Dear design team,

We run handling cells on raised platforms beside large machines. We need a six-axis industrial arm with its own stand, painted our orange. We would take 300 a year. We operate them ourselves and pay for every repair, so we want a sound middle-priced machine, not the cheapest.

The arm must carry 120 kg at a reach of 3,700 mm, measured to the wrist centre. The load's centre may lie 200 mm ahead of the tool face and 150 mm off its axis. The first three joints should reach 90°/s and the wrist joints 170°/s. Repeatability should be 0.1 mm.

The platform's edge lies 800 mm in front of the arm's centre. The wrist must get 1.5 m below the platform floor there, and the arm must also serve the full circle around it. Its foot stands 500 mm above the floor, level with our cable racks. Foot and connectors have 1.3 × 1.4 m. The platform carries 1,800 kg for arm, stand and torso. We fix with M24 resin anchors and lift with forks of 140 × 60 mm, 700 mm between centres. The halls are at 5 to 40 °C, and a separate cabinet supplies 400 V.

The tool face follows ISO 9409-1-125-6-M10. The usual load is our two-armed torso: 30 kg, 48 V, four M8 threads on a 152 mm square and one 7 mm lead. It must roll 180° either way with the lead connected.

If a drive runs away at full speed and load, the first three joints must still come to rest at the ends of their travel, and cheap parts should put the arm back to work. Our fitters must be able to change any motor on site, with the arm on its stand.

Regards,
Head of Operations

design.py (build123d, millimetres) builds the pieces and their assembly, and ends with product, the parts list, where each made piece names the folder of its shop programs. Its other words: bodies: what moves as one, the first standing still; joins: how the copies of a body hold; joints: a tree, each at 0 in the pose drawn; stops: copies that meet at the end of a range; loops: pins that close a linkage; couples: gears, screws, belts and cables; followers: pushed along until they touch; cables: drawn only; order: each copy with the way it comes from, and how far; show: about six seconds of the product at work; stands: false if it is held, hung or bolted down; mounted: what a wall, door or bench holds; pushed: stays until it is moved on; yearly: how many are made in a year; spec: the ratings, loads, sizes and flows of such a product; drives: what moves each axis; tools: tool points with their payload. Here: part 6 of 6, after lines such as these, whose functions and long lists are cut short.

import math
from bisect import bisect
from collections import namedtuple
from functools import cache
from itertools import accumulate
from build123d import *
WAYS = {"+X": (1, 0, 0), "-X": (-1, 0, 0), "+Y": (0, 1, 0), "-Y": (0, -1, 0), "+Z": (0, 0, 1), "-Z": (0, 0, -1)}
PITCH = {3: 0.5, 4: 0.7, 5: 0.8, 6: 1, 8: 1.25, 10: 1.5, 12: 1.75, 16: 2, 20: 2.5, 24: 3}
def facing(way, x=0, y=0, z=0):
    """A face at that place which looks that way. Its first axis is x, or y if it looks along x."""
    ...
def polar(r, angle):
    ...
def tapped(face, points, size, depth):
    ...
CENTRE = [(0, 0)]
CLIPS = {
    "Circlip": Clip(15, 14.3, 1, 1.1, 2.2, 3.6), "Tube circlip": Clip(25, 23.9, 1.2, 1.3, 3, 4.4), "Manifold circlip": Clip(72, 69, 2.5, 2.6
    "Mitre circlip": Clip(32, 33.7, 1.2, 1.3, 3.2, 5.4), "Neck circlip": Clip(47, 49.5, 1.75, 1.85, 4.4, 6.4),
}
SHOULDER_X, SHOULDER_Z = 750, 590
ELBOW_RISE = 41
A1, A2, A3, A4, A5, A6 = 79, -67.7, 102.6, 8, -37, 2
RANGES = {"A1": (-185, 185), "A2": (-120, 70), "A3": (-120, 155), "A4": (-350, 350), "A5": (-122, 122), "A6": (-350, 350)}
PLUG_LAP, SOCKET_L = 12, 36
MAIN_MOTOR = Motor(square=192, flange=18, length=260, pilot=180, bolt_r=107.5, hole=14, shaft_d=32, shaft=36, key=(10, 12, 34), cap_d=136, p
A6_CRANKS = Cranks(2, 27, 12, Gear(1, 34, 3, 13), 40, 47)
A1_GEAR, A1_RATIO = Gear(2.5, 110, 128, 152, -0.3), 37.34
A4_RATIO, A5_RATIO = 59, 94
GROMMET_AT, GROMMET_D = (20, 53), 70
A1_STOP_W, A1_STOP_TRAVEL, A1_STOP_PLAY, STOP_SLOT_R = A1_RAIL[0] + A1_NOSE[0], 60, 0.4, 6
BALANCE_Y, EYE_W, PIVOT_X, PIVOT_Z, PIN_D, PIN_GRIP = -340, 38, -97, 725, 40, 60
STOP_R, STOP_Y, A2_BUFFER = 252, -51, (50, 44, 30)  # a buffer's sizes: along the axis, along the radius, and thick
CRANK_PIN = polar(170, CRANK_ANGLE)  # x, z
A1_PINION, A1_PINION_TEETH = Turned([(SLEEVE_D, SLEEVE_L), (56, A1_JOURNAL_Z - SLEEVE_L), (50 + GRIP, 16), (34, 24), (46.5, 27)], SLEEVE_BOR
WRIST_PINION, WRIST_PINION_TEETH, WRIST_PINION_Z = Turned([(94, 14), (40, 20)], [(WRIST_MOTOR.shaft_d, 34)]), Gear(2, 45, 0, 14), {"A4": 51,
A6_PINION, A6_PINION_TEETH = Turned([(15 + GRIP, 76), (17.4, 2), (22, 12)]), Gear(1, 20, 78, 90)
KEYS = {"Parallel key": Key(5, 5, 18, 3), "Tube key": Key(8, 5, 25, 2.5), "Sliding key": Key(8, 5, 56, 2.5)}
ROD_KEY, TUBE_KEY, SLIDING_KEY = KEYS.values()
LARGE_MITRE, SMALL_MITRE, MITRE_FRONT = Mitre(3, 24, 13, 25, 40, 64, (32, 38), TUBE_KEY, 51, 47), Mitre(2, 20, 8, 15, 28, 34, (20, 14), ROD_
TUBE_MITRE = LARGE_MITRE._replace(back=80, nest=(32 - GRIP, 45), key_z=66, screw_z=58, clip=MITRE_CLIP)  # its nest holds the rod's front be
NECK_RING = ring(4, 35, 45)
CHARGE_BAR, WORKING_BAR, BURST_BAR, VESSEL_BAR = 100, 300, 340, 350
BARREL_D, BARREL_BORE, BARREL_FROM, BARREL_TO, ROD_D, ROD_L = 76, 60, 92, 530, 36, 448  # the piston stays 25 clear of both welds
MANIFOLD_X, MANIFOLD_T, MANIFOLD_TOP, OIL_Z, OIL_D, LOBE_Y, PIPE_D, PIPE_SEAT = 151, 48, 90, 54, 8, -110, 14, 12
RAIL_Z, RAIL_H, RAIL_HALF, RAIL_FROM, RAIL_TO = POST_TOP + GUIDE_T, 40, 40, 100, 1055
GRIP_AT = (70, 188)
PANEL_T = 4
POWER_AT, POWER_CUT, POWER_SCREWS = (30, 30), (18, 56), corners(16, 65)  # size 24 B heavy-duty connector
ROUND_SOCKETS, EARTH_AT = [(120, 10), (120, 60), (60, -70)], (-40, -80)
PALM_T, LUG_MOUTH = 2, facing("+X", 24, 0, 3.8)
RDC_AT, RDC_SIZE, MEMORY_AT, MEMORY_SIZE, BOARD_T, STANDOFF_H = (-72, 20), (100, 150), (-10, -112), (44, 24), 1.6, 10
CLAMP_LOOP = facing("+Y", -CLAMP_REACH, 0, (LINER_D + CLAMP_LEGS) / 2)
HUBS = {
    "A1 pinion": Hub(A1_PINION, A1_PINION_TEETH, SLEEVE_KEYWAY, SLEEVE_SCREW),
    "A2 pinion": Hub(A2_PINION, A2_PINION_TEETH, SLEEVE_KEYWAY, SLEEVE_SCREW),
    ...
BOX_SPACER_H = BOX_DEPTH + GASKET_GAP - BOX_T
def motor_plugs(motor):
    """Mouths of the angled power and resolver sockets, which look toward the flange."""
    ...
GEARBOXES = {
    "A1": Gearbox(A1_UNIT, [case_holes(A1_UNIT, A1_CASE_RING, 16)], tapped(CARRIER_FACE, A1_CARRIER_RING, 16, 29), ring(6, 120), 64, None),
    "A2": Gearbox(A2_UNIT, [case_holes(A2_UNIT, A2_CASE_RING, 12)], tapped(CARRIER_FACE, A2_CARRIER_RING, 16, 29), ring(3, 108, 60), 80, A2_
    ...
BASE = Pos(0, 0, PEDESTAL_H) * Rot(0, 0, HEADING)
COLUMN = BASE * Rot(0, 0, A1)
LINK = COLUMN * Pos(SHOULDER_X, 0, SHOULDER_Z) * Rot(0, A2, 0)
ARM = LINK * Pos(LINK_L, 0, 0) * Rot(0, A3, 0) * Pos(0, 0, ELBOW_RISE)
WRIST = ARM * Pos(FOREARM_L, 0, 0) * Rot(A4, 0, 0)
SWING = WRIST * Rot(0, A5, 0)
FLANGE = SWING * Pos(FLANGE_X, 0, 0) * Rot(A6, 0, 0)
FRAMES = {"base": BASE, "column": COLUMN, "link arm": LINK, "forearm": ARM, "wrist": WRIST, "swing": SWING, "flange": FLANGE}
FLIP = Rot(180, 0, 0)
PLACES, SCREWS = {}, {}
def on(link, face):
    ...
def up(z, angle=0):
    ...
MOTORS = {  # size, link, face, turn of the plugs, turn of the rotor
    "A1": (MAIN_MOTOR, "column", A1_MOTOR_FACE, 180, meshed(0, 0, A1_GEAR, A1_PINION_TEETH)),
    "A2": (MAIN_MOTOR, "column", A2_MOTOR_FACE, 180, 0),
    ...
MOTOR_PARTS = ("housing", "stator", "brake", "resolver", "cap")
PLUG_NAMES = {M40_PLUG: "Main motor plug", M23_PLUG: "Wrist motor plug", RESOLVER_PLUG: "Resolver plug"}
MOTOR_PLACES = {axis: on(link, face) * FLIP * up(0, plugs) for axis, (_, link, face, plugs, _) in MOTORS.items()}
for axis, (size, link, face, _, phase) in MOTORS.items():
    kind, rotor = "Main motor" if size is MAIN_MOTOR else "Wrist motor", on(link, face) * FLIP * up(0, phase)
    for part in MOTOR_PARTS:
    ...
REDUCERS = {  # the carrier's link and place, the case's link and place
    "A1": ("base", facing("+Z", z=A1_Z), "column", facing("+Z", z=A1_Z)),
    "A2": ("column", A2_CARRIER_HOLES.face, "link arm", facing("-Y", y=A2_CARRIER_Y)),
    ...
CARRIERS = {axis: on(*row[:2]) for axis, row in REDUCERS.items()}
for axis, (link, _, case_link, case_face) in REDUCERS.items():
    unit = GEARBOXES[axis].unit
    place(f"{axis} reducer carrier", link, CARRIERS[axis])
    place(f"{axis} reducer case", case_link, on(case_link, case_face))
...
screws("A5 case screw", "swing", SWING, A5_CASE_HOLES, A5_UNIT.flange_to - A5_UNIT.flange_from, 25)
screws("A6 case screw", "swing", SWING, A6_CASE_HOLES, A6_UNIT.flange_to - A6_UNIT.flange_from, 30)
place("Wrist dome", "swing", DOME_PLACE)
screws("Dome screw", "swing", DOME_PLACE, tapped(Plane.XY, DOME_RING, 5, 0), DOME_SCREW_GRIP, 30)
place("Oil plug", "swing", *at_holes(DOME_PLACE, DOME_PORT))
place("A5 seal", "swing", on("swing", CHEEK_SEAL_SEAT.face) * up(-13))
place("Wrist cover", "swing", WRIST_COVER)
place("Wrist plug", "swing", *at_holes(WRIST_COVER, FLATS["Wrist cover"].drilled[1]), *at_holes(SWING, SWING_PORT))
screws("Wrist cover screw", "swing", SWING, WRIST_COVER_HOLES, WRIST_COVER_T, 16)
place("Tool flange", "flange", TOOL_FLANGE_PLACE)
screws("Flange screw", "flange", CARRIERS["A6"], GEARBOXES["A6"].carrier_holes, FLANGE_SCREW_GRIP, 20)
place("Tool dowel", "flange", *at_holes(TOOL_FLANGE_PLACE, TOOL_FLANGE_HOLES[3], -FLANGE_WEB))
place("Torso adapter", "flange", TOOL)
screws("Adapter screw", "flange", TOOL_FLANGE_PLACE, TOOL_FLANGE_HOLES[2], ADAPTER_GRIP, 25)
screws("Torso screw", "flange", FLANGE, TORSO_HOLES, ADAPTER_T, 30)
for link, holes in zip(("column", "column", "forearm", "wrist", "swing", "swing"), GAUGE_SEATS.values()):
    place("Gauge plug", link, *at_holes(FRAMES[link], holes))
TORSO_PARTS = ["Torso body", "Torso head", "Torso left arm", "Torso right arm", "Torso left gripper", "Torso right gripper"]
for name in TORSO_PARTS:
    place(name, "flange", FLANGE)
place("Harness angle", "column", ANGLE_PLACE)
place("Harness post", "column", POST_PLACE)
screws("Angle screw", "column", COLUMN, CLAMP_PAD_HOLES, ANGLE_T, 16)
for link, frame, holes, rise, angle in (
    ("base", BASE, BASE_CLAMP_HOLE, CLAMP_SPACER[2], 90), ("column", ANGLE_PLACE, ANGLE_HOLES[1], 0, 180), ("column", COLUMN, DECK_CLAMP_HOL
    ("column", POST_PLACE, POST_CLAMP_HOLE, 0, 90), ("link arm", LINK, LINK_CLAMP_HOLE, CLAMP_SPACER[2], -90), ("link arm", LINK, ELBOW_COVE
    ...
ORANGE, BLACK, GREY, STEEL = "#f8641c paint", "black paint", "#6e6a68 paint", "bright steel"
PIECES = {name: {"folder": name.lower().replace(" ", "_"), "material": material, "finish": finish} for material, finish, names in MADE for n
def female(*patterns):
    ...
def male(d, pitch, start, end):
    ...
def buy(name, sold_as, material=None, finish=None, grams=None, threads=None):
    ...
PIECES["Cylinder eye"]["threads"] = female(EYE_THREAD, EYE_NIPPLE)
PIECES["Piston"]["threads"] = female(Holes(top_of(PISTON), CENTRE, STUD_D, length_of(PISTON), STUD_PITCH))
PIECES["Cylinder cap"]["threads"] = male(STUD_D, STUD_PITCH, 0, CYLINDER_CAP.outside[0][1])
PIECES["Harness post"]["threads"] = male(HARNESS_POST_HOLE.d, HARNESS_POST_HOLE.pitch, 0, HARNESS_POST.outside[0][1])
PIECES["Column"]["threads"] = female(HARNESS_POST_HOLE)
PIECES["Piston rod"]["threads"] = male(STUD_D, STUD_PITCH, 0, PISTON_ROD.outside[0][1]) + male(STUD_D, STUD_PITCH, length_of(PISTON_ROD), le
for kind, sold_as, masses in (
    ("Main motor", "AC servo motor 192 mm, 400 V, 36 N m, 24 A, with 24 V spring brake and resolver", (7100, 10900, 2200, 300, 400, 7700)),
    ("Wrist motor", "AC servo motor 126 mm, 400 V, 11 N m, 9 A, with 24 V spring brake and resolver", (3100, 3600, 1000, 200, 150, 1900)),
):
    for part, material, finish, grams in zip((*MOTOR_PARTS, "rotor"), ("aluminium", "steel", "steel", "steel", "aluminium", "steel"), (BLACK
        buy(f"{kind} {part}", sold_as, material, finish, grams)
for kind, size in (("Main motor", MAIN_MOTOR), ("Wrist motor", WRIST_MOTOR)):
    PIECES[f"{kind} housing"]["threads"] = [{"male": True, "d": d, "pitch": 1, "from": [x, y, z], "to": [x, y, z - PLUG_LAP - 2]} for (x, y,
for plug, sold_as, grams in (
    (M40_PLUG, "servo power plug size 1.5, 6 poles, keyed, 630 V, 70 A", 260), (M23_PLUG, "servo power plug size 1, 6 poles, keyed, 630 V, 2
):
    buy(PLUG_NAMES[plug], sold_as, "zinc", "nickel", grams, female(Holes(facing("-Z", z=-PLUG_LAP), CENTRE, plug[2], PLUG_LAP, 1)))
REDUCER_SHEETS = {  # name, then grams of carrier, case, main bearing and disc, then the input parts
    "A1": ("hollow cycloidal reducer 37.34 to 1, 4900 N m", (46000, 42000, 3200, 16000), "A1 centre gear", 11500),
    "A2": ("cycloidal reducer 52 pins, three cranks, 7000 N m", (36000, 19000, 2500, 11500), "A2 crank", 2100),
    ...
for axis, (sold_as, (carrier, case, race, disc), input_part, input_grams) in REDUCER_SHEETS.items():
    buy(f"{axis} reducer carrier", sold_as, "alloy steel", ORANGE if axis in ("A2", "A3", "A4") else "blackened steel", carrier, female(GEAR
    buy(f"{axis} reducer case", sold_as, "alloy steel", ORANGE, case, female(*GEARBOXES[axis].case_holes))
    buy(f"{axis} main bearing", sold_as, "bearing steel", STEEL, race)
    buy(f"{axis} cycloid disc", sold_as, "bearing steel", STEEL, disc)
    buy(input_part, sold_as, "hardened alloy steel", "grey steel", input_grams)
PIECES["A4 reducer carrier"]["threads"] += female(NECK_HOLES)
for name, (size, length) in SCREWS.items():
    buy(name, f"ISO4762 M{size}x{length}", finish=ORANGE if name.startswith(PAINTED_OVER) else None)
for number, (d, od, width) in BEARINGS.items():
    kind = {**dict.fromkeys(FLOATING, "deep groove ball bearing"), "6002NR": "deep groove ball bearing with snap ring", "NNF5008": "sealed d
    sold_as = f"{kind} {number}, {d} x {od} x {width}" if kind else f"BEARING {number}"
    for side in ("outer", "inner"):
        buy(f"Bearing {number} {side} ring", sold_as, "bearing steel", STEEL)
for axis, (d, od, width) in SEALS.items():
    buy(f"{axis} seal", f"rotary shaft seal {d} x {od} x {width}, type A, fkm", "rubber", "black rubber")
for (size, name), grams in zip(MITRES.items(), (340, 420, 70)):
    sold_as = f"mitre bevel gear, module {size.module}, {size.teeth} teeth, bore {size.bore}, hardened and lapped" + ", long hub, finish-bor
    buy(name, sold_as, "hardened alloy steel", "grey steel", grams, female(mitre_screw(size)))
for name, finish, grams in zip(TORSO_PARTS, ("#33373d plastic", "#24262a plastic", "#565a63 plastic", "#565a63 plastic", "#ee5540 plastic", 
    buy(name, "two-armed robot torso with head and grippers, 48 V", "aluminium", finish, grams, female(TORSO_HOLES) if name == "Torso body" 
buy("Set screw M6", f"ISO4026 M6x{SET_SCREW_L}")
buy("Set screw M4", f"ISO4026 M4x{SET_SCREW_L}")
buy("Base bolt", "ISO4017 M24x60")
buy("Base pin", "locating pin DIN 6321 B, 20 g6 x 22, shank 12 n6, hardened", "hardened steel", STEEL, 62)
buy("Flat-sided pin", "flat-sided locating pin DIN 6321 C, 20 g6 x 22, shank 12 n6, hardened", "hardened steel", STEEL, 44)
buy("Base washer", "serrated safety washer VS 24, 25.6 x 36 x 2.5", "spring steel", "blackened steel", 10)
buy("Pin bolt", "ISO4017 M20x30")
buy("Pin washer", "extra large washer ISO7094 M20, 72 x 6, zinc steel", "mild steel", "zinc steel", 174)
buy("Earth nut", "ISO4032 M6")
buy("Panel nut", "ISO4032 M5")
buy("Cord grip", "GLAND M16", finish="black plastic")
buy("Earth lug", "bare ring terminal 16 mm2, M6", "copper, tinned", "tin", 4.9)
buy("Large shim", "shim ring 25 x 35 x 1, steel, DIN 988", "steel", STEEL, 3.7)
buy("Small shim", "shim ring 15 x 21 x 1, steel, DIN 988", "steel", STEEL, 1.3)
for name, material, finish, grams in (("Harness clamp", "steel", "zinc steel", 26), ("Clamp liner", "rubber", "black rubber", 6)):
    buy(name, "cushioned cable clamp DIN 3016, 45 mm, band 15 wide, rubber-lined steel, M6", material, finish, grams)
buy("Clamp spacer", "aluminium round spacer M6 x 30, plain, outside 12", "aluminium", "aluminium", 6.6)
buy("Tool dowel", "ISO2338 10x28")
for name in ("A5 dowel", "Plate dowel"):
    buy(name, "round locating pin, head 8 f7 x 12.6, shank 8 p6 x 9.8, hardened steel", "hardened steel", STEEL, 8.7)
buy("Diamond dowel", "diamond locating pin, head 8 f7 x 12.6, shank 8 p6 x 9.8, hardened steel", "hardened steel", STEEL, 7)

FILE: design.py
for (name, size), grams in zip(KEYS.items(), (3.3, 7.3, 17)):
    buy(name, f"parallel key DIN6885{'' if size is ROD_KEY else '-3'} A {size.w} x {size.h} x {size.length}, steel C45", "steel", STEEL, grams)
for (name, size), grams in zip(CLIPS.items(), (0.7, 1.9, 22.5, 2.2, 6.1)):
    buy(name, f"{'shaft circlip DIN 471' if size.groove < size.d else 'bore circlip DIN 472'} {size.d} x {size.t}", "spring steel", "blackened steel", grams)
    PIECES[name]["flexible"] = True
buy("Oil plug", "taper screw plug DIN906 M18x1.5, steel, hexagon socket 8", "steel", ORANGE, 16, male(18, 1.5, 0, -10))
buy("Drain plug", "magnetic taper screw plug DIN906 M18x1.5, steel, hexagon socket 8", "steel", "zinc steel", 17, male(18, 1.5, 0, -10))

buy("Small plug", "blanking plug ISO 9974-4 M10x1 with captive nbr seal, 400 bar", "steel", "zinc steel", 8, male(10, 1, 0, -8))
for name in ("Wrist plug", "Gauge plug"):
    buy(name, PIECES["Small plug"]["bought"], "steel", ORANGE, 8, male(10, 1, 0, -8))
buy("Charging coupling", "hydraulic test coupling M10x1 with check valve, cap and captive nbr seal, 400 bar", "steel", "zinc steel", 65, male(10, 1, 0, -8))
buy("A2 buffer", "polyurethane stop buffer {} x {} x {}, 95 Shore A, bonded between two steel plates, for one M8 screw".format(*A2_BUFFER), "polyurethane rubber", "#e4e0d6 rubber", 210)
buy("Sleeve O-ring", "ORING 94.6x3")
buy("Gland O-ring", "ORING 58.6x3")
buy("Pipe O-ring", "ORING 11.3x1.5")  # these and the gland's are static, and of 90 Shore
buy("Piston seal", "hydraulic rod seal 50 x 60 x 7, polyurethane u-cup, 400 bar", "rubber", "blue rubber", 7)
buy("Guide band", "piston guide strip 9.7 x 1.5, bronze-filled ptfe, cut from the roll", "PTFE", "#7a5a3a plastic", 8)
PIECES["Guide band"]["flexible"] = True
buy("Rod wiper", "hydraulic rod wiper 36 x 45 x 7/10, polyurethane in a steel case", "rubber", "blue rubber", 12)
buy("Pressure gauge", "glycerine-filled pressure gauge 40, 0 to 400 bar, M10x1 at the back with captive nbr seal", "stainless steel", STEEL, 110, male(10, 1, 0, -8))
buy("Burst disc", f"burst disc plug M10x1 with captive nbr seal, opens at {BURST_BAR} bar", "stainless steel", STEEL, 28, male(10, 1, 0, -8))
buy("Breather", "breather vent M5 with water-repellent filter", "brass", "brass", 3, male(5, PITCH[5], 0, -5))
buy("Grease nipple", "cone-head grease nipple M6, straight, with ball check", "steel", "zinc steel", 3, male(6, PITCH[6], 0, -5.5))
buy("Rod seal", "hydraulic rod seal 36 x 46 x 7, polyurethane u-cup, 400 bar", "rubber", "blue rubber", 5)
buy("Sealing cap", "bore sealing cap 47 x 4, nbr on steel", "rubber", "black rubber", 12)
buy("Accumulator", f"diaphragm accumulator 1 l, {VESSEL_BAR} bar, M18x1.5 stud with captive nbr seal, nitrogen precharge {CHARGE_BAR / 10:g} MPa", "steel", BLACK, 5200, male(18, 1.5, 0, -12))
buy("Standoff", "male-female hexagon standoff M3 x 10 + 4, 5.5 across flats, brass", "brass", "brass", 2.1, male(3, PITCH[3], 0, -PANEL_T) + female(tapped(facing("+Z", z=STANDOFF_H), CENTRE, 3, 7)))
buy("Box spacer", f"male-female hexagon standoff M6 x {BOX_SPACER_H} + 12, 10 across flats, steel", "steel", "zinc steel", 80, male(6, PITCH[6], 0, -12) + female(tapped(facing("+Z", z=BOX_SPACER_H), CENTRE, 6, 14)))
buy("Box grommet", f"split cable entry grommet for a {GROMMET_D} hole, insert for 13 leads, epdm, IP65", "rubber", "black rubber", 60)
buy("Power connector", "heavy-duty motor connector size 24 B with hood, keyed, 690 V, 80 A", "aluminium", "light grey paint", 900)
buy("Round connector", "circular connector M23, 17 pins, panel socket with plug, keyed, 160 V, 9 A", "brass", "nickel", 120, male(25, 1.5, 0, -8))


def named(name, *numbers):
    """Copies by their numbers; all of them if none is given."""
    return [f"{name}-{k}" for k in numbers or range(1, len(PLACES[name]) + 1)]


def within(link, name):
    return [f"{name}-{k}" for k, (own, _) in enumerate(PLACES[name], 1) if own == link]


def where(copy):
    name, number = copy.rsplit("-", 1)
    return PLACES[name][int(number) - 1][1]


def nearest(name, frame, count=1):
    return sorted(named(name), key=lambda copy: (where(copy).position - frame.position).length)[:count]


def point(frame, *at):
    return list((frame * Pos(*at or (0, 0, 0))).position)


def way(frame, name="+Z"):
    return list(Vector(point(frame, *WAYS[name])) - frame.position)


def motor(axis, part):
    number = int(axis[1]) - 1
    return f"{'Main' if number < 3 else 'Wrist'} motor {part}-{number % 3 + 1}"


BODIES = {link: [] for link in FRAMES}
for name, spots in PLACES.items():
    for copy, (link, _) in zip(named(name), spots):
        BODIES.setdefault(link, []).append(copy)

# ---------------------------------------------------------------- joins

# Screws are of class 10.9; those of the reducers are of 12.9, and go 2.2 to 2.5 diameters into cast aluminium.
# They, the set screws, the plugs and the studs of the counterbalance are set in anaerobic locker, which also seals their threads.
# Every bolted face of a gear room gets anaerobic flange sealant.
# All gears run in oil. A1 is filled from its drain up, while the plug in the column vents; A2 and A3 are posed to bring their plugs low.
# The spur stages behind the elbow share one room, the A4 reducer has the next, and the wrist a third. Locker, sealant and lubricants aren't pieces here
# The spur teeth run at up to 19 m/s: after hardening their flanks are honed to grade 6 of ISO 1328.
JOINS = []


def join(how, *pairs):
    """Each pair: copies, and the copy that takes them, or one for each."""
    for these, those in pairs:
        JOINS.extend([a, b, how] for a, b in zip(these, those * len(these)))


join("weld", (named("Leg web"), named("Pedestal plate")), (named("Leg flange"), named("Leg web", 1, 1, 2, 2, 3, 3, 4, 4)), (named("Leg flange"), named("Pedestal plate")),
     (named("Leg foot"), named("Leg web")), (named("Leg flange"), named("Leg foot", 1, 1, 2, 2, 3, 3, 4, 4)),
     (named("Fork frame"), named("Fork foot")), (named("Bracket hood"), named("Hose bracket")),
     (["Cylinder cap-1", "Cylinder head-1"], named("Cylinder barrel")))
# Retaining compound. At the manifold it only takes up the play and keeps the block from turning; a weld there would pull the honed bore out of round.
join("glue", (named("Manifold"), named("Cylinder barrel")), (named("Tube bush"), named("A5 shaft")), (named("Rod bush"), named("A6 shaft")),
     (named("Box gasket"), named("Connector plate")), (named("A1 buffer"), named("Trailing stop")))
join("press", (["Base pin-1", "Flat-sided pin-1"], named("Pedestal plate")), (named("Tool dowel"), named("Tool flange")),
     (["A5 dowel-1", "Diamond dowel-3"], named("A5 reducer carrier")), (named("Plate dowel") + named("Diamond dowel", 1, 2), named("Motor plate")),
     (named("Balance pin"), ["Column-1", "Link arm-1"]), (named("Extension seal"), named("Extension tube")),
     (["A1 seal-1", "A2 seal-1"], named("Column")), (["A3 seal-1", "A4 seal-1"], named("Forearm")), (named("A5 seal"), named("Swing housing")), (named("Sealing cap"), named("Gear housing")),
     (named("Neck seal"), named("Neck cartridge")), (named("Outer tube seal"), named("A4 shaft")), (named("Inner tube seal"), named("A5 shaft")), (named("Rod wiper"), named("Gland")))
join("press", *[(named(f"{axis} wheel"), named(f"{axis} shaft")) for axis in ("A4", "A5", "A6")], (named("Cross gear"), named("Cross shaft")),
     (named("Tube mitre gear"), named("A5 shaft")), (named("Large mitre gear"), named("A5 input shaft")), (named("Small mitre gear"), ["A6 shaft-1", *named("Cross shaft"), "A6 pinion-1"]))
# The seals are drawn at their nominal size, without their oversize
BEARING_SEATS = {  # what grips each outer ring and each inner ring, with None where it slides
    "6002": (named("Cross cartridge", 1, 1) + named("Cheek cartridge", 1, 1) + ["A6 reducer carrier-1", "Tube mitre gear-1"], named("Cross shaft", 1, 1, 2, 2) + ["A6 pinion-1", "A6 shaft-1"]),
    "6002NR": (named("A6 reducer carrier"), named("A6 pinion")),
    "6005": ([None, "Neck cartridge-1", None], named("A5 shaft", 1, 1) + named("A6 wheel")),
    "6805": ([None], named("A6 wheel")),
    "6010": (["Motor plate-1", None], named("A4 wheel") + named("A1 pinion")),
    "NNF5008": (named("Cylinder eye"), [None, None]),
}
for number, holders in BEARING_SEATS.items():
    for side, seats in zip(("outer", "inner"), holders):
        join("press", *[([race], [seat]) for race, seat in zip(named(f"Bearing {number} {side} ring"), seats) if seat])

# ---------------------------------------------------------------- joints and drives

JOINTS, COUPLES = [], []
POSE = {"A1": A1, "A2": A2, "A3": A3, "A4": A4, "A5": A5, "A6": A6}


def hinge(name, parent, frame, axis="+Z", moves=None, **more):
    JOINTS.append({"name": name, "type": "hinge", "on": parent, "moves": moves or name, "at": point(frame), "axis": way(frame, axis), **more})


def couple(follows, drive, ratio, follower, driver, **more):
    COUPLES.append({"follows": follows, "drive": drive, "ratio": ratio, "between": [follower, driver], **more})


def spur(follower, driver):
    return -driver.teeth / follower.teeth


AXES = [(COLUMN, "+Z"), (LINK, "+Y"), (ARM * up(-ELBOW_RISE), "+Y"), (WRIST, "+X"), (SWING, "+Y"), (FLANGE, "+X")]
# The ranges are the controller's. Just past them A1, A2 and A3 meet their buffers, and the neck meets the swing housing; A4 and A6 have no stops.
# After a crash the tube and its buffer are renewed, and the arm is inspected before it runs again.
for axis, (frame, direction), parent, child in zip(POSE, AXES, FRAMES, list(FRAMES)[1:]):
    hinge(axis, parent, frame, direction, child, range=[round(end - POSE[axis], 1) for end in RANGES[axis]])
JOINTS.append({"name": "trailing stop", "type": "slide", "on": "base", "moves": "trailing stop", "at": point(A1_STOP_PLACE), "axis": way(BASE, "+Y"), "range": [-A1_STOP_TRAVEL, A1_STOP_TRAVEL]})
hinge("cylinder", "column", BALANCE, "+Y")
STROKE = [(Pos(SHOULDER_X - PIVOT_X, 0, SHOULDER_Z - PIVOT_Z) * Rot(0, angle, 0) * Pos(CRANK_PIN[0], 0, CRANK_PIN[1])).position.length - BALANCE_L for angle in range(RANGES["A2"][0], RANGES["A2"][1] + 1)]
JOINTS.append({"name": "piston rod", "type": "slide", "on": "cylinder", "moves": "piston rod", "at": point(PISTON_PLACE), "axis": way(BARREL), "range": [math.floor(min(STROKE)), math.ceil(max(STROKE))]})
for axis, (_, link, *_) in MOTORS.items():
    hinge(f"{axis} rotor", link, MOTOR_PLACES[axis])

hinge("A1 gear", "column", CARRIERS["A1"])
couple("A1 gear", "A1", -A1_RATIO, "A1 centre gear-1", "A1 reducer carrier-1", unit=True)
couple("A1 rotor", "A1 gear", -spur(A1_PINION_TEETH, A1_GEAR), "A1 pinion-1", "A1 centre gear-1")
for axis, sun, sense in (("A2", "A2 rotor", -1), ("A3", "A3 rotor", 1), ("A6", "A6 input", 1)):
    cranks = GEARBOXES[axis].cranks
    for k, crank in enumerate(named(f"{axis} crank"), 1):
        hinge(f"{axis} crank {k}", REDUCERS[axis][0], where(crank))
        couple(f"{axis} crank {k}", axis, sense * cranks.pins, crank, "A2 reducer case-1" if axis == "A2" else f"{axis} cycloid disc-1", unit=True)
    couple(sun, f"{axis} crank 1", spur(FIRST_STAGES[axis][0], cranks.gear), f"{axis} pinion-1", f"{axis} crank-1")
# The wrist is a differential: the A5 motor also turns with A4, and the A6 motor with A4 and A5.
# Each couple gives only the share of its own axis
hinge("A4 shaft", "forearm", LINE)
couple("A4 shaft", "A4", -A4_RATIO, "A4 input sleeve-1", "A4 reducer carrier-1", unit=True)
hinge("A5 input", "swing", A5_INPUT)
hinge("A5 shaft", "wrist", LINE)
couple("A5 input", "A5", A5_RATIO - 1, "A5 input shaft-1", "A5 reducer carrier-1", unit=True)
couple("A5 shaft", "A5 input", A5_RATIO / (A5_RATIO - 1), "Tube mitre gear-1", "Large mitre gear-1")
hinge("A6 input", "flange", CARRIERS["A6"])
hinge("cross shaft 2", "swing", CROSSES[1])
hinge("cross shaft 1", "swing", CROSSES[0])
hinge("A6 shaft", "forearm", LINE)
A6_RATIO = 1 - A6_CRANKS.pins * spur(A6_PINION_TEETH, A6_CRANKS.gear)
couple("cross shaft 2", "A6 input", A6_RATIO / (A6_RATIO - 1), "Small mitre gear-3", "Small mitre gear-4")
couple("cross shaft 1", "cross shaft 2", -1, "Cross gear-1", "Cross gear-2")
couple("A6 shaft", "cross shaft 1", 1, "Small mitre gear-1", "Small mitre gear-2")
for k, axis in enumerate(("A4", "A5", "A6"), 1):
    couple(f"{axis} rotor", f"{axis} shaft", spur(WRIST_PINION_TEETH, HUBS[f"{axis} wheel"].teeth), f"Wrist pinion-{k}", f"{axis} wheel-1")

# The ratios are 257, 267, 253, 122, 125 and 92. At 80% efficiency each motor gives more than its reducer's rating, which stands here.
RATINGS = {"A1": (4900, 12000, 105), "A2": (7000, 17500, 101), "A3": (4400, 11000, 107), "A4": (1000, 2400, 190), "A5": (1000, 2400, 190), "A6": (600, 1500, 260)}  # N m rated and peak, degrees a second
DRIVES = [{"joint": axis, "by": [motor(axis, "stator"), motor(axis, "rotor")], "rated": rated, "peak": peak, "speed": speed, "brake": True} for axis, (rated, peak, speed) in RATINGS.items()]
DRIVES[4]["with"], DRIVES[5]["with"] = "A4", "A5"  # A6 turns with A4 too

# ---------------------------------------------------------------- order of assembly


def first(*copies):
    return {"put": list(copies)}

def put(copies, travel, direction="+Z", frame=None):
    """Copies come from that direction of a frame, which is their own if none is given."""
    copies = [copies] if isinstance(copies, str) else copies
    return {"put": copies, "from": way(frame or where(copies[0]), direction), "travel": travel}


def drive_in(name, copies=None):
    return put(copies or named(name), SCREWS[name][1] + 2)


def each(copies, travel, direction="+Z"):
    return [put(copy, travel, direction) for copy in copies]


def tuck(copy, side, lift=3.2):
    """It comes from the side, and then down into its place."""
    return {"put": [copy], "path": [list(Vector(way(where(copy), direction)) * travel) for direction, travel in (("+Z", lift), (side, 40))]}


def group(name, *steps):
    return {"group": name, "steps": list(steps)}


def rings(number, k):
    return [f"Bearing {number} {side} ring-{k}" for side in ("outer", "inner")]


def reducer(axis):
    return [copy for part in ("reducer carrier", "reducer case", "main bearing", "cycloid disc") for copy in named(f"{axis} {part}")] + named(REDUCER_SHEETS[axis][2])


def lock(wheel, size, z):
    return put(nearest(f"Set screw M{size}", where(wheel) * Pos(-10, 0, z)), 20)


def fit_motor(axis):
    size = MOTORS[axis][0]
    main = size is MAIN_MOTOR
    pinion, screw = within(f"{axis} rotor", f"{axis} pinion" if main else "Wrist pinion"), "Main motor screw" if main else "Wrist motor screw"
    plugs = [put(nearest(PLUG_NAMES[plug], MOTOR_PLACES[axis] * Pos(*mouth)), PLUG_LAP + 2) for mouth, plug in zip(motor_plugs(size), size.plugs)]
    pressed = [group("A1 pinion and bearing", first(*pinion), put(rings("6010", 2), 70))] * (axis == "A1")
    return [
        *pressed,
        group(
            f"{axis} motor", first(*[motor(axis, part) for part in (*MOTOR_PARTS, "rotor")]), put("@A1 pinion and bearing" if pressed else pinion, 60, frame=MOTOR_PLACES[axis]),
            put(within(f"{axis} rotor", "Set screw M6"), 20), *plugs),
        put(f"@{axis} motor", 320 if main else 260, "-Z", MOTOR_PLACES[axis]), drive_in(screw, nearest(screw, MOTOR_PLACES[axis], 4)),
    ]


def cross_unit(k):
    mitre_gear = f"Small mitre gear-{k + 1}"
    return group(
        f"cross drive {k}", first(f"Cross shaft-{k}"), put(rings("6002", 2 * k - 1), 40, "-Z"), put(named(CARTRIDGES[k - 1][0]), 70), put(rings("6002", 2 * k), 40), *each(named("Small shim", 2 * k + 2, 2 * k + 1), 30, "-Z"),
        *each(within(f"cross shaft {k}", "Parallel key"), 10), put(mitre_gear, 30, "-Z"), lock(mitre_gear, 4, SMALL_MITRE.screw_z))


def fit_clamp(k, screw=None, moves=(("+Z", 40),)):
    seat = where(f"Harness clamp-{k}")
    clamp = {"put": [f"Harness clamp-{k}", f"Clamp liner-{k}"], "path": [list(Vector(way(seat, direction)) * travel) for direction, travel in moves]}
    spacer = [put(nearest("Clamp spacer", seat), 40)] * (screw == "Long clamp screw")
    return [*spacer, clamp, *([drive_in(screw, nearest(screw, seat))] if screw else [])]


def shaft_unit(axis, key, size, *bushes):
    return group(f"{axis} drive shaft", first(f"{axis} shaft-1"), *bushes, put(within(f"{axis} shaft", key)[0], 10), put(f"{axis} wheel-1", 60, "-Z"), lock(f"{axis} wheel-1", size, 28))


ORDER = [
    first(*named("Leg web")),
    *[put(copy, 20, "+Y" if k % 2 else "-Y") for k, copy in enumerate(named("Leg flange"), 1)],
    *each(named("Leg foot"), 90, "-X"), put("Pedestal plate-1", 50), put(["Base pin-1", "Flat-sided pin-1"], 40),
    group("stop", first("Trailing stop-1"), *each(named("A1 buffer"), 10)),
    group("base", first("Base-1"), put("@stop", 60, frame=BASE), put("Stop keeper-1", 30), drive_in("Keeper screw"), put("Drain plug-1", 20)),
    group("sleeve", first("Cable sleeve-1"), put("Sleeve O-ring-1", 230)),
    group(
        "turret", first("Column-1"), put("Balance pin-1", 70), put("A1 seal-1", 80), put(reducer("A1"), 100, "-Z"), drive_in("A1 case screw"), put("@base", 120, "-Z", BASE), drive_in("A1 carrier screw"),
        put("@sleeve", 450, "-Z", BASE), drive_in("Sleeve screw"), put("A2 seal-1", 200, "-Z"), put("Oil plug-1", 20),
        *[tuck(copy, "-X") for copy in named("A2 crush tube")], *each(named("Crush tube screw, thread lock"), 180)),
    put("@turret", 60, frame=BASE), put(named("Base washer"), 20), put(named("Base bolt"), 65),
    *[step for k in range(1, 5) for step in (group(f"fork pocket {k}", first(f"Fork foot-{k}"), put(f"Fork frame-{k}", 20, frame=BASE)), put(f"@fork pocket {k}", 250, "+X", where(f"Fork frame-{k}")))],
    *each(named("Fork screw"), 55),
    group(
        "link", first("Link arm-1"), put("Balance pin-2", 70), put(reducer("A2"), 100, "-Z"), drive_in("A2 case screw"), put(reducer("A3"), 100, "-Z"), drive_in("A3 case screw"),
        put("Oil plug-2", 200), *each(named("A2 buffer"), 25), *each(within("link arm", "Buffer screw"), 50)),
    put("@link", 250, "-Y", LINK), drive_in("A2 carrier screw"),
    group("arm", first("Forearm-1"), put("A3 seal-1", 50), put("A4 seal-1", 60), put("Drain plug-2", 20), *each(named("A3 buffer"), 20), *each(within("forearm", "Buffer screw"), 85)),
    put("@arm", 80, "+Y", ARM), drive_in("A3 carrier screw"), put("Elbow cover-1", 100), put("Oil plug-3", 80), put("Harness post-1", 25),
    # The harness is laid in here, and its clamps are closed round it.
    *fit_clamp(1, "Long clamp screw"), group("top clamp", first("Harness angle-1"), *fit_clamp(2, "Short clamp screw")), put("@top clamp", 80, frame=COLUMN), drive_in("Angle screw"),
    *fit_clamp(3, "Long clamp screw", (("+Z", 110), ("+X", 90), ("+Z", 280))), *fit_clamp(4, "Short clamp screw"), *fit_clamp(5, "Long clamp screw"), *fit_clamp(6), drive_in("Elbow cover screw"),
    *fit_clamp(7, "Short clamp screw"), *fit_clamp(8, "Long clamp screw"),
    *fit_motor("A1"), *fit_motor("A2"), *fit_motor("A3"),
    shaft_unit("A4", "Tube key", 6),
    shaft_unit("A5", "Tube key", 6, put("Tube bush-1", 600, "-Z"), put("Tube bush-2", 780)),
    shaft_unit("A6", "Parallel key", 4, put("Rod bush-1", 520, "-Z"), *each(named("Rod bush", 2, 3), 980)),
    group("A6 bearings", first("@A6 drive shaft"), put(rings("6005", 3), 30, "-Z"), put(rings("6805", 1), 1900)),
    group(
        "A4 bearing", first("Motor plate-1"), *[put([f"Plate dowel-{k}", f"Diamond dowel-{k}"], 20) for k in (1, 2)], put(rings("6010", 1), 30),
        put("Bearing retainer-1", 20), drive_in("Retainer screw"), put("@A4 drive shaft", 40, frame=LINE)),
    group(
        "wrist drive", first("Gear housing-1"), put("Sealing cap-1", 10), put("Oil plug-4", 20), put("@A6 bearings", 160, frame=LINE),
        put("@A5 drive shaft", 1900, frame=LINE), put("@A4 bearing", 1800, frame=LINE), drive_in("Housing screw"), put("Outer tube seal-1", 300, "-Z"), put("Inner tube seal-1", 50, "-Z")),
    put("@wrist drive", 1800, "-Z", LINE), drive_in("Motor plate screw"), drive_in("Housing top screw"), *fit_motor("A4"), *fit_motor("A5"), *fit_motor("A6"),
    group("extension", first("Extension tube-1"), put("Extension seal-1", 70)),
    put("@extension", 760, frame=LINE), drive_in("Extension screw"), tuck("Sliding key-1", "+X"), put(reducer("A4"), 360, "-Z"), drive_in("A4 case screw"), *each(["Oil plug-5", "Drain plug-3"], 20),
    put("Tube circlip-1", 280), put(rings("6005", 1), 280), group("neck", first("Neck cartridge-1"), put("Neck seal-1", 30, "-Z")),
    put("@neck", 300, frame=LINE), *[tuck(screw, "+X" if u > 0 else "-X", 45) for screw, (u, _) in zip(named("Neck screw"), NECK_RING)],
    put("Tube circlip-2", 90), put(rings("6005", 2), 90), put("Neck circlip-1", 90), *each(named("Large shim")[::-1], 80, "-Z"),
    put("Circlip-3", 40), tuck(within("A5 shaft", "Tube key")[1], "+X"), put("Tube mitre gear-1", 80, "-Z"), lock("Tube mitre gear-1", 4, TUBE_MITRE.screw_z),
    put(rings("6002", 6), 40), put("Mitre circlip-1", 40), *each(named("Small shim", 2, 1), 30, "-Z"),
    tuck(within("A6 shaft", "Parallel key")[1], "+X"), group("rod mitre", first("Small mitre gear-1"), lock("Small mitre gear-1", 4, SMALL_MITRE.screw_z)), put("@rod mitre", 40, frame=LINE),
    cross_unit(1), cross_unit(2),
    group(
        "A6 drive", first(*reducer("A6")), put(rings("6002", 5), 60), put(rings("6002NR", 1), 20), put("A6 pinion-1", 100), *each(named("Small shim", 8, 7), 30, "-Z"), put(within("A6 input", "Parallel key"), 10),
        put("Small mitre gear-4", 30, "-Z"), lock("Small mitre gear-4", 4, SMALL_MITRE.screw_z)),
    group("A5 drive", first(*reducer("A5")), put(["A5 dowel-1", "Diamond dowel-3"], 20), tuck(within("A5 input", "Tube key")[0], "-X"), put("Large mitre gear-1", 40, "-Z"), lock("Large mitre gear-1", 4, LARGE_MITRE.screw_z)),
    group(
        "wrist", first("Swing housing-1"), put("@A6 drive", 90, "+X", SWING), drive_in("A6 case screw"), put("@cross drive 2", 100, frame=CROSSES[1]), drive_in("Cartridge screw", within("swing", "Cartridge screw")),
        put("Wrist body-1", 200, "-X"), put("A5 seal-1", 50), put("@cross drive 1", 100, frame=CROSSES[0]), drive_in("Cartridge screw", within("wrist", "Cartridge screw")),
        *each(named("Cross gear"), 40), put(named("Circlip", 1, 2), 20), put("Wrist cover-1", 20), drive_in("Wrist cover screw"),
        put("@A5 drive", 80, "+Y", SWING), drive_in("A5 carrier screw"), drive_in("A5 case screw"), put("Wrist dome-1", 60), drive_in("Dome screw"), put("Oil plug-6", 20),
        put("Tool flange-1", 20), drive_in("Flange screw"), put("Tool dowel-1", 30)),
    put("@wrist", 300, frame=LINE), *each(named("A4 carrier screw"), 35), *each(named("Wrist plug") + named("Gauge plug"), 12),
    group("rod", first("Piston rod-1"), put("Piston-1", 50, "-Z"), put("Piston seal-1", 40), {"put": ["Guide band-1"], "in_place": "wound"}),
    group("gland", first("Gland-1"), put("Gland O-ring-1", 20, "-Z"), put("Rod seal-1", 30), put("Rod wiper-1", 20)),
    group("pipe", first("Oil pipe-1"), put("Pipe O-ring-1", 10, "-Z"), put("Pipe O-ring-2", 10)),
    group(
        "counterbalance", first("Cylinder barrel-1"), put("Cylinder head-1", 20), put("Cylinder cap-1", 20, "-Z"), put("@pipe", 20, "-Z", BARREL), put("Manifold-1", 170, "-Z"), put("Manifold circlip-1", 110),
        put("@rod", 480, frame=BARREL), put("@gland", 300, frame=BARREL), drive_in("Gland screw"), *each(named("Cylinder eye"), 40, "-X"), put(rings("NNF5008", 1), 50), put(rings("NNF5008", 2), 50),
        *each(named("Small plug"), 20), *each(["Charging coupling-1", "Burst disc-1", "Pressure gauge-1", "Breather-1", *named("Grease nipple"), *named("Accumulator")], 20)),
    put("@counterbalance", 200, "-Y", COLUMN), put(named("Pin washer"), 20), put(named("Pin bolt"), 35),
    group("box", first("Junction box-1"), put("Box grommet-1", 20, "-Z")), put("@box", 20, frame=BOX), put(named("Box spacer"), 140), put("Earth lug-3", 130), drive_in("Bonding screw"),
    group(
        "connector panel", first("Connector plate-1"), put("Box gasket-1", 20, "-Z"), put("Power connector-1", 30), drive_in("Connector screw"), put(named("Round connector"), 20), *each(named("Earth lug", 1, 2), 20),
        drive_in("Earth screw"), *each(named("Earth nut"), 25), put(named("Standoff"), 10),
        put(["Resolver board-1", "Memory board-1"], 20), drive_in("Board screw")),
    put("@connector panel", 40, frame=PANEL), drive_in("Box screw"),
    put("Cable stay-1", 20, "-Z"), drive_in("Stay screw"),
    group("guide", first("Guide cover-1"), put("Guide panel-1", 20, "-Z"), put("Guide panel-2", 20), *each(named("Panel screw"), 20), *each(named("Panel nut"), 12, "-Z")),
    put("@guide", 260, frame=ARM), put("Guide rail-1", 20), drive_in("Rail screw"), put("Guide carriage-1", 60), drive_in("Carriage screw"),
    group("bracket", first("Hose bracket-1"), put("Bracket hood-1", 20, "-Z"), put("Cord grip-1", 12)),
    put("@bracket", 120, frame=LINE), drive_in("Bracket screw"),
    put("Torso adapter-1", 30), drive_in("Adapter screw"), put([f"{name}-1" for name in TORSO_PARTS], 300, "+X"), *each(named("Torso screw"), 32),
]

# ---------------------------------------------------------------- harness
# It is laid in once the links are on, and each clamp is then closed round it. Its braided sleeve and its ties aren't drawn


def held(k, sense=1):
    """The straight run through a clamp."""
    link, clamp = PLACES["Harness clamp"][k - 1]
    return [(link, *point(FRAMES[link].inverse() * clamp * CLAMP_LOOP.location, 0, 0, sense * along)) for along in (-36, 0, 36)]


MAIN_POWER_D, WRIST_POWER_D, SIGNAL_D, EARTH_D = 15, 11, 7, 7
MAIN_OUT, WRIST_OUT, SIGNAL_OUT, TOOL_OUT = 8.7, 15.1, 18.3, 19.3  # from the bundle's centre line
TO_COLUMN = [*held(1, -1), ("base", -110, 8, 120), ("base", -30, 2, 148), ("base", 0, 0, 220), ("base", 0, 0, 300), ("column", 0, 0, 600), ("column", 0, 0, 700),
             ("column", -14, 20, 772), ("column", -48, 70, 800), ("column", -82, 118, 776), *held(2), ("column", -100, 134, 590)]
TO_FOREARM = [("column", -122, 94, 520), ("column", -140, 0, 490), ("column", -90, -110, 482), ("column", 20, -152, 480), *held(3, -1), ("column", 250, -144, 522), ("column", 325, -180, 522), ("column", 352, -280, 458), *held(4, -1),
              ("column", 590, -334, 445), ("column", 675, -322, 505), ("link arm", 0, -250, 0), *held(5), ("link arm", 320, -230, 0), ("link arm", 900, -232, 0), ("link arm", 1090, -242, 0), *held(6), ("link arm", 1340, -322, 0),
              ("forearm", 90, -410, -50), ("forearm", 260, -390, -40), ("forearm", 400, -250, -35), ("forearm", 390, -120, -105), *held(7, -1), ("forearm", 240, 60, -152)]
TO_WRIST_MOTORS = [("forearm", 178, 148, -112), *held(8), ("forearm", 122, 186, 96), ("forearm", 0, 190, 105), ("forearm", -110, 185, 80)]
STRANDS = {"A1": (150, 178), "A2": (30, 58), "A3": (270, 242), "A4": (330, 2), "A5": (90, 122), "A6": (210, 298)}  # degrees round the bundle: power lead, resolver lead
BRANCHES = {
    "A1": (TO_COLUMN, [("column", -55, 160, 530), ("column", 50, 165, 525), ("column", 135, 130, 575)]),
    "A2": (TO_COLUMN, [("column", -55, 165, 495), ("column", 150, 165, 470), ("column", 420, 130, 470), ("column", 590, 105, 478), ("column", 700, 120, 470)]),
    "A3": (TO_COLUMN + TO_FOREARM, [("forearm", 140, 95, -170), ("forearm", 40, 125, -160)]),
    "A4": (TO_COLUMN + TO_FOREARM + TO_WRIST_MOTORS, [("forearm", -160, 170, 0), ("forearm", -175, 140, -95), ("forearm", -220, 90, -135)]),
    "A5": (TO_COLUMN + TO_FOREARM + TO_WRIST_MOTORS, [("forearm", -220, 175, 20), ("forearm", -300, 135, -28), ("forearm", -356, 80, -10)]),
    "A6": (TO_COLUMN + TO_FOREARM + TO_WRIST_MOTORS, [("forearm", -220, 170, -10), ("forearm", -315, 140, -50), ("forearm", -352, 64, -50), ("forearm", -346, -10, -36), ("forearm", -368, -58, -8)]),
}
# The tool lead runs under the guide cover to its cord grip, and hangs from there in a free loop of 1,400 mm, which would be taut at 700 degrees of A4 and A6 together.
# So the torso's tool data hold that sum within 270 degrees either way, where the loop has about 200 mm to spare at any A5, and the safety controller stops the arm beyond it.
# The full ranges of both at once are for tools without a lead.
TOOL_LEAD = [("forearm", 290, 76, -126), ("forearm", 370, 105, -90), ("forearm", 530, 106, -66), ("forearm", 610, 115, -15), ("forearm", 670, 110, 60), ("forearm", 770, 88, 128), ("forearm", 900, 73, 165),
             *[("forearm", RAIL_TO + along, *GRIP_AT) for along in (-50, 0, 33, 70)], ("forearm", 1214, 100, 136),
             ("forearm", 1322, 140, -46), ("flange", -367, 180, -166), ("flange", -237, 180, -355), ("flange", -93, 170, -300), ("flange", -8, 160, -174), ("flange", 84, 170, -66)]
TORSO_LEADS = [  # the torso's own, from its trunk to its elbows and on to the right gripper
    (5, [(100, 50, 68), (80, 60, 98), (29, 70, 109), (-37, 80, 112), (-95, 130, 90), (-172, 150, 110), (-194, 120, 160), (-178, 90, 220)]),
    (5, [(70, 30, 68), (56, 36, 108), (16, 45, 125), (-46, 55, 122), (-81, 65, 145), (-130, 72, 212)]),
    (5, [(170, 66, -104), (222, 100, -172), (176, 80, -227), (83, 70, -203), (30, 60, -265), (-47, 58, -299), (-130, 52, -300), (-166, 36, -306)]),
    (3, [(-126, -382, -333), (-134, -340, -472), (-168, -260, -550), (-216, -150, -493), (-262, -50, -357), (-217, -10, -310)]),
]
RESOLVER_PLUGS, DATA_PLUG, GAUGE_PLUG, MEMORY_LINK, MEMORY_PLUG = [(-30, 21 * k - 52) for k in range(6)], (32, -42), (28, 27), (32, 50), (0, 4)  # on the boards
CABLES = []


def spots(path):
    return [(link, Vector(point(FRAMES[link], *at))) for link, *at in path]


def headings(points):
    ways = [(b - a).normalized() for a, b in zip(points, points[1:])]
    return [(a + b).normalized() for a, b in zip(ways[:1] + ways, ways + ways[-1:])]


def strand(path, u, v):
    """The line that runs beside a bundle's centre line, u across and v above it."""
    centres, across, line = spots(path), Vector(way(BASE, "+Y")), []
    for (link, centre), heading in zip(centres, headings([at for _, at in centres])):
        across = (across - heading * across.dot(heading)).normalized()
        line.append((link, centre + across * u + heading.cross(across) * v))
    return line


def cable(d, start, line, end, finish="black rubber"):
    """From one socket to another; each is a body and a place whose z looks out of it."""
    line = [(start[0], start[1].position), *line, (end[0], end[1].position)]
    ways = [way(start[1]), *map(list, headings([at for _, at in line])[1:-1]), way(end[1], "-Z")]
    CABLES.append({"d": d, "finish": finish, "through": [[link, list(at), heading] for (link, at), heading in zip(line, ways)]})


def behind(socket):
    return "base", PANEL * Pos(*socket, -4) * FLIP


def on_board(frame, plug):
    return "base", frame * Pos(*plug, BOARD_T)


for (axis, (power_at, signal_at)), plug in zip(STRANDS.items(), RESOLVER_PLUGS):
    (size, link, *_), path = MOTORS[axis], BRANCHES[axis][0] + BRANCHES[axis][1]
    power, signal = ((link, MOTOR_PLACES[axis] * Pos(*mouth) * up(length - PLUG_LAP)) for mouth, (_, length, _) in zip(motor_plugs(size), size.plugs))
    d, (u, v) = (MAIN_POWER_D, polar(MAIN_OUT, power_at)) if size is MAIN_MOTOR else (WRIST_POWER_D, polar(WRIST_OUT, power_at))
    cable(d, ("base", PANEL * Pos(*POWER_AT, -12) * Pos(u, 20 - 1.5 * v) * FLIP), strand(path, u, v), power)
    cable(SIGNAL_D, on_board(RDC, plug), strand(path, *polar(SIGNAL_OUT, signal_at)), signal)
cable(SIGNAL_D, behind(ROUND_SOCKETS[0]), strand(TO_COLUMN + TO_FOREARM, 0, -TOOL_OUT)[:-1] + spots(TOOL_LEAD), ("flange", on("flange", facing("+Y", 134, 128, -45))))
for d, lead in TORSO_LEADS:
    line = [Vector(point(FLANGE, *at)) for at in lead]
    CABLES.append({"d": d, "finish": "black rubber", "through": [["flange", list(at), list(heading)] for at, heading in zip(line, headings(line))]})
cable(5, behind(ROUND_SOCKETS[2]), [("base", Vector(point(PANEL, 14, -14, -78)))], on_board(RDC, DATA_PLUG))
cable(4, behind(ROUND_SOCKETS[1]), [("base", Vector(point(PANEL, *at))) for at in ((96, 26, -50), (60, -40, -44), (0, -36, -44))], on_board(RDC, GAUGE_PLUG))
cable(4, on_board(MEMORY, MEMORY_PLUG), [("base", Vector(point(PANEL, -25, -71, -50)))], on_board(RDC, MEMORY_LINK))
TO_BASE, TO_CONNECTOR, ON_BASE = (("base", lug * LUG_MOUTH.location) for lug in EARTH_LUGS)
cable(EARTH_D, TO_BASE, [("base", Vector(point(PANEL, -122, -80, -60)))], ON_BASE, "#9acd32 plastic")
cable(EARTH_D, TO_CONNECTOR, [("base", Vector(point(PANEL, *at))) for at in ((20, -74, -34), (30, -42, -56))], ("base", PANEL * Pos(*POWER_AT, -12) * Pos(0, -38) * FLIP), "#9acd32 plastic")

PAYLOAD_KG, ARM_KG, PEDESTAL_KG, TORSO_KG = 120, 1200, 325, 30

product = {
    "name": "Shelf-mounted six-axis industrial arm",
    "yearly": 300,

    "pieces": PIECES,
    "bodies": BODIES,
    "joins": JOINS,
    "joints": JOINTS,
    "loops": [{"between": ["piston rod", "link arm"], "at": point(BALANCE, BALANCE_L, 0, 0), "axis": way(LINK, "+Y")}],
    "couples": COUPLES,
    "followers": [{"joint": "trailing stop", "between": ["Trailing stop-1", "Column-1"], "pushed": True}],
    "stops": [{"joint": "trailing stop", "at": side * A1_STOP_TRAVEL, "between": [buffer, "Base-1"]} for side, buffer in zip((1, -1), named("A1 buffer"))],
    "drives": DRIVES,
    "tools": [{"on": "Tool flange-1", "at": point(FLANGE), "payload_kg": PAYLOAD_KG}],
    # Rails, all from the controller's cabinet, which stands apart:
    #   motor phases: 400 V from six servo amplifiers, 24 A rated and 64 A peak for A1 to A3, 9 A and 24 A for A4 to A6, on the power connector
    #   brakes: 24 V, 2 A for each main motor and 1 A for each wrist motor, from the safe brake output, on the power connector
    #   logic: 24 V, 0.5 A on round connector 3; the resolver board makes 5 V and 3.3 V from it, and 6.5 V, 0.16 A peak for the resolvers' excitation
    #   tool: 48 V, 9 A on round connector 1, through two safety contactors in series, whose mirror contacts the safety board reads back
    #   tool stop: two channels of 24 V, 20 mA from the safety board's outputs, on four more pins of round connector 1
    # The torso: one 7 mm lead (2 x 1.5 + 4 x 0.14 mm2) from round connector 1 to its supply and its two stop inputs.
    # Round connector 2 takes the mastering gauge, and a four-core lead brings it to the resolver board.
    # Each motor and its brake: one cable from the power connector to the motor's larger plug, of 15 mm (4 x 6 + 2 x 1 mm2) for A1 to A3
    # and of 11 mm (4 x 2.5 + 2 x 0.75 mm2) for A4 to A6. With 90 C insulation they carry 28 A and 16 A in the bundle, at 40 C.
    # Each resolver and winding thermistor: one 7 mm cable (four pairs) from its input on the resolver board to the smaller socket.
    # Earth: the site's lead lies between the two nuts of the stud; 16 mm2 leads go on to the base and to the power connector, and a core from there to each motor.
    # The cabinet fuses every rail; the resolver board has a 1 A fuse and a reverse diode of its own. The arm works inside a fence.
    # The stop buttons are on the cabinet and its pendant. They, and the fence's gate, take the torque off all six amplifiers and drop the brakes;
    # they also open both stop channels, so that the torso brakes its arms, neck and grippers, and 0.3 s later the contactors cut its 48 V.
    "cables": CABLES,
    "order": ORDER,
    "show": [
        {"move": {"A1": -25, "A2": -12, "A3": -14, "A5": 26}, "seconds": 1.2},
        {"move": {"A1": -60, "A2": 22, "A3": -24, "A4": 40, "A5": 90, "A6": -60}, "seconds": 1.8},
        {"move": {"A1": 20, "A2": 10, "A3": -30, "A4": -30, "A5": -35, "A6": 90}, "seconds": 1.8},
        {"move": {axis: 0 for axis in POSE}, "seconds": 1.2},
    ],
    "stands": False,
    "mounted": named("Leg foot"),  # the stretched arm tips with 15,000 N m: eight anchors hold the feet to the floor
    "spec": {"grams": 1000 * (ARM_KG + PEDESTAL_KG + TORSO_KG), "mates": [["Tool flange-1", "PCD 125"]], "volts": 400, "loads": [{"in": "Cylinder barrel-1", "bar": WORKING_BAR}],
             "flows": [{"of": "oil", "bar": WORKING_BAR, "in": point(BARREL, 0, (ROD_D + BARREL_BORE) / 4, BARREL_TO), "out": point(MANIFOLD_PLACE, LOBE_Y, OIL_Z, MANIFOLD_T / 2), "bore": 5}]},
}
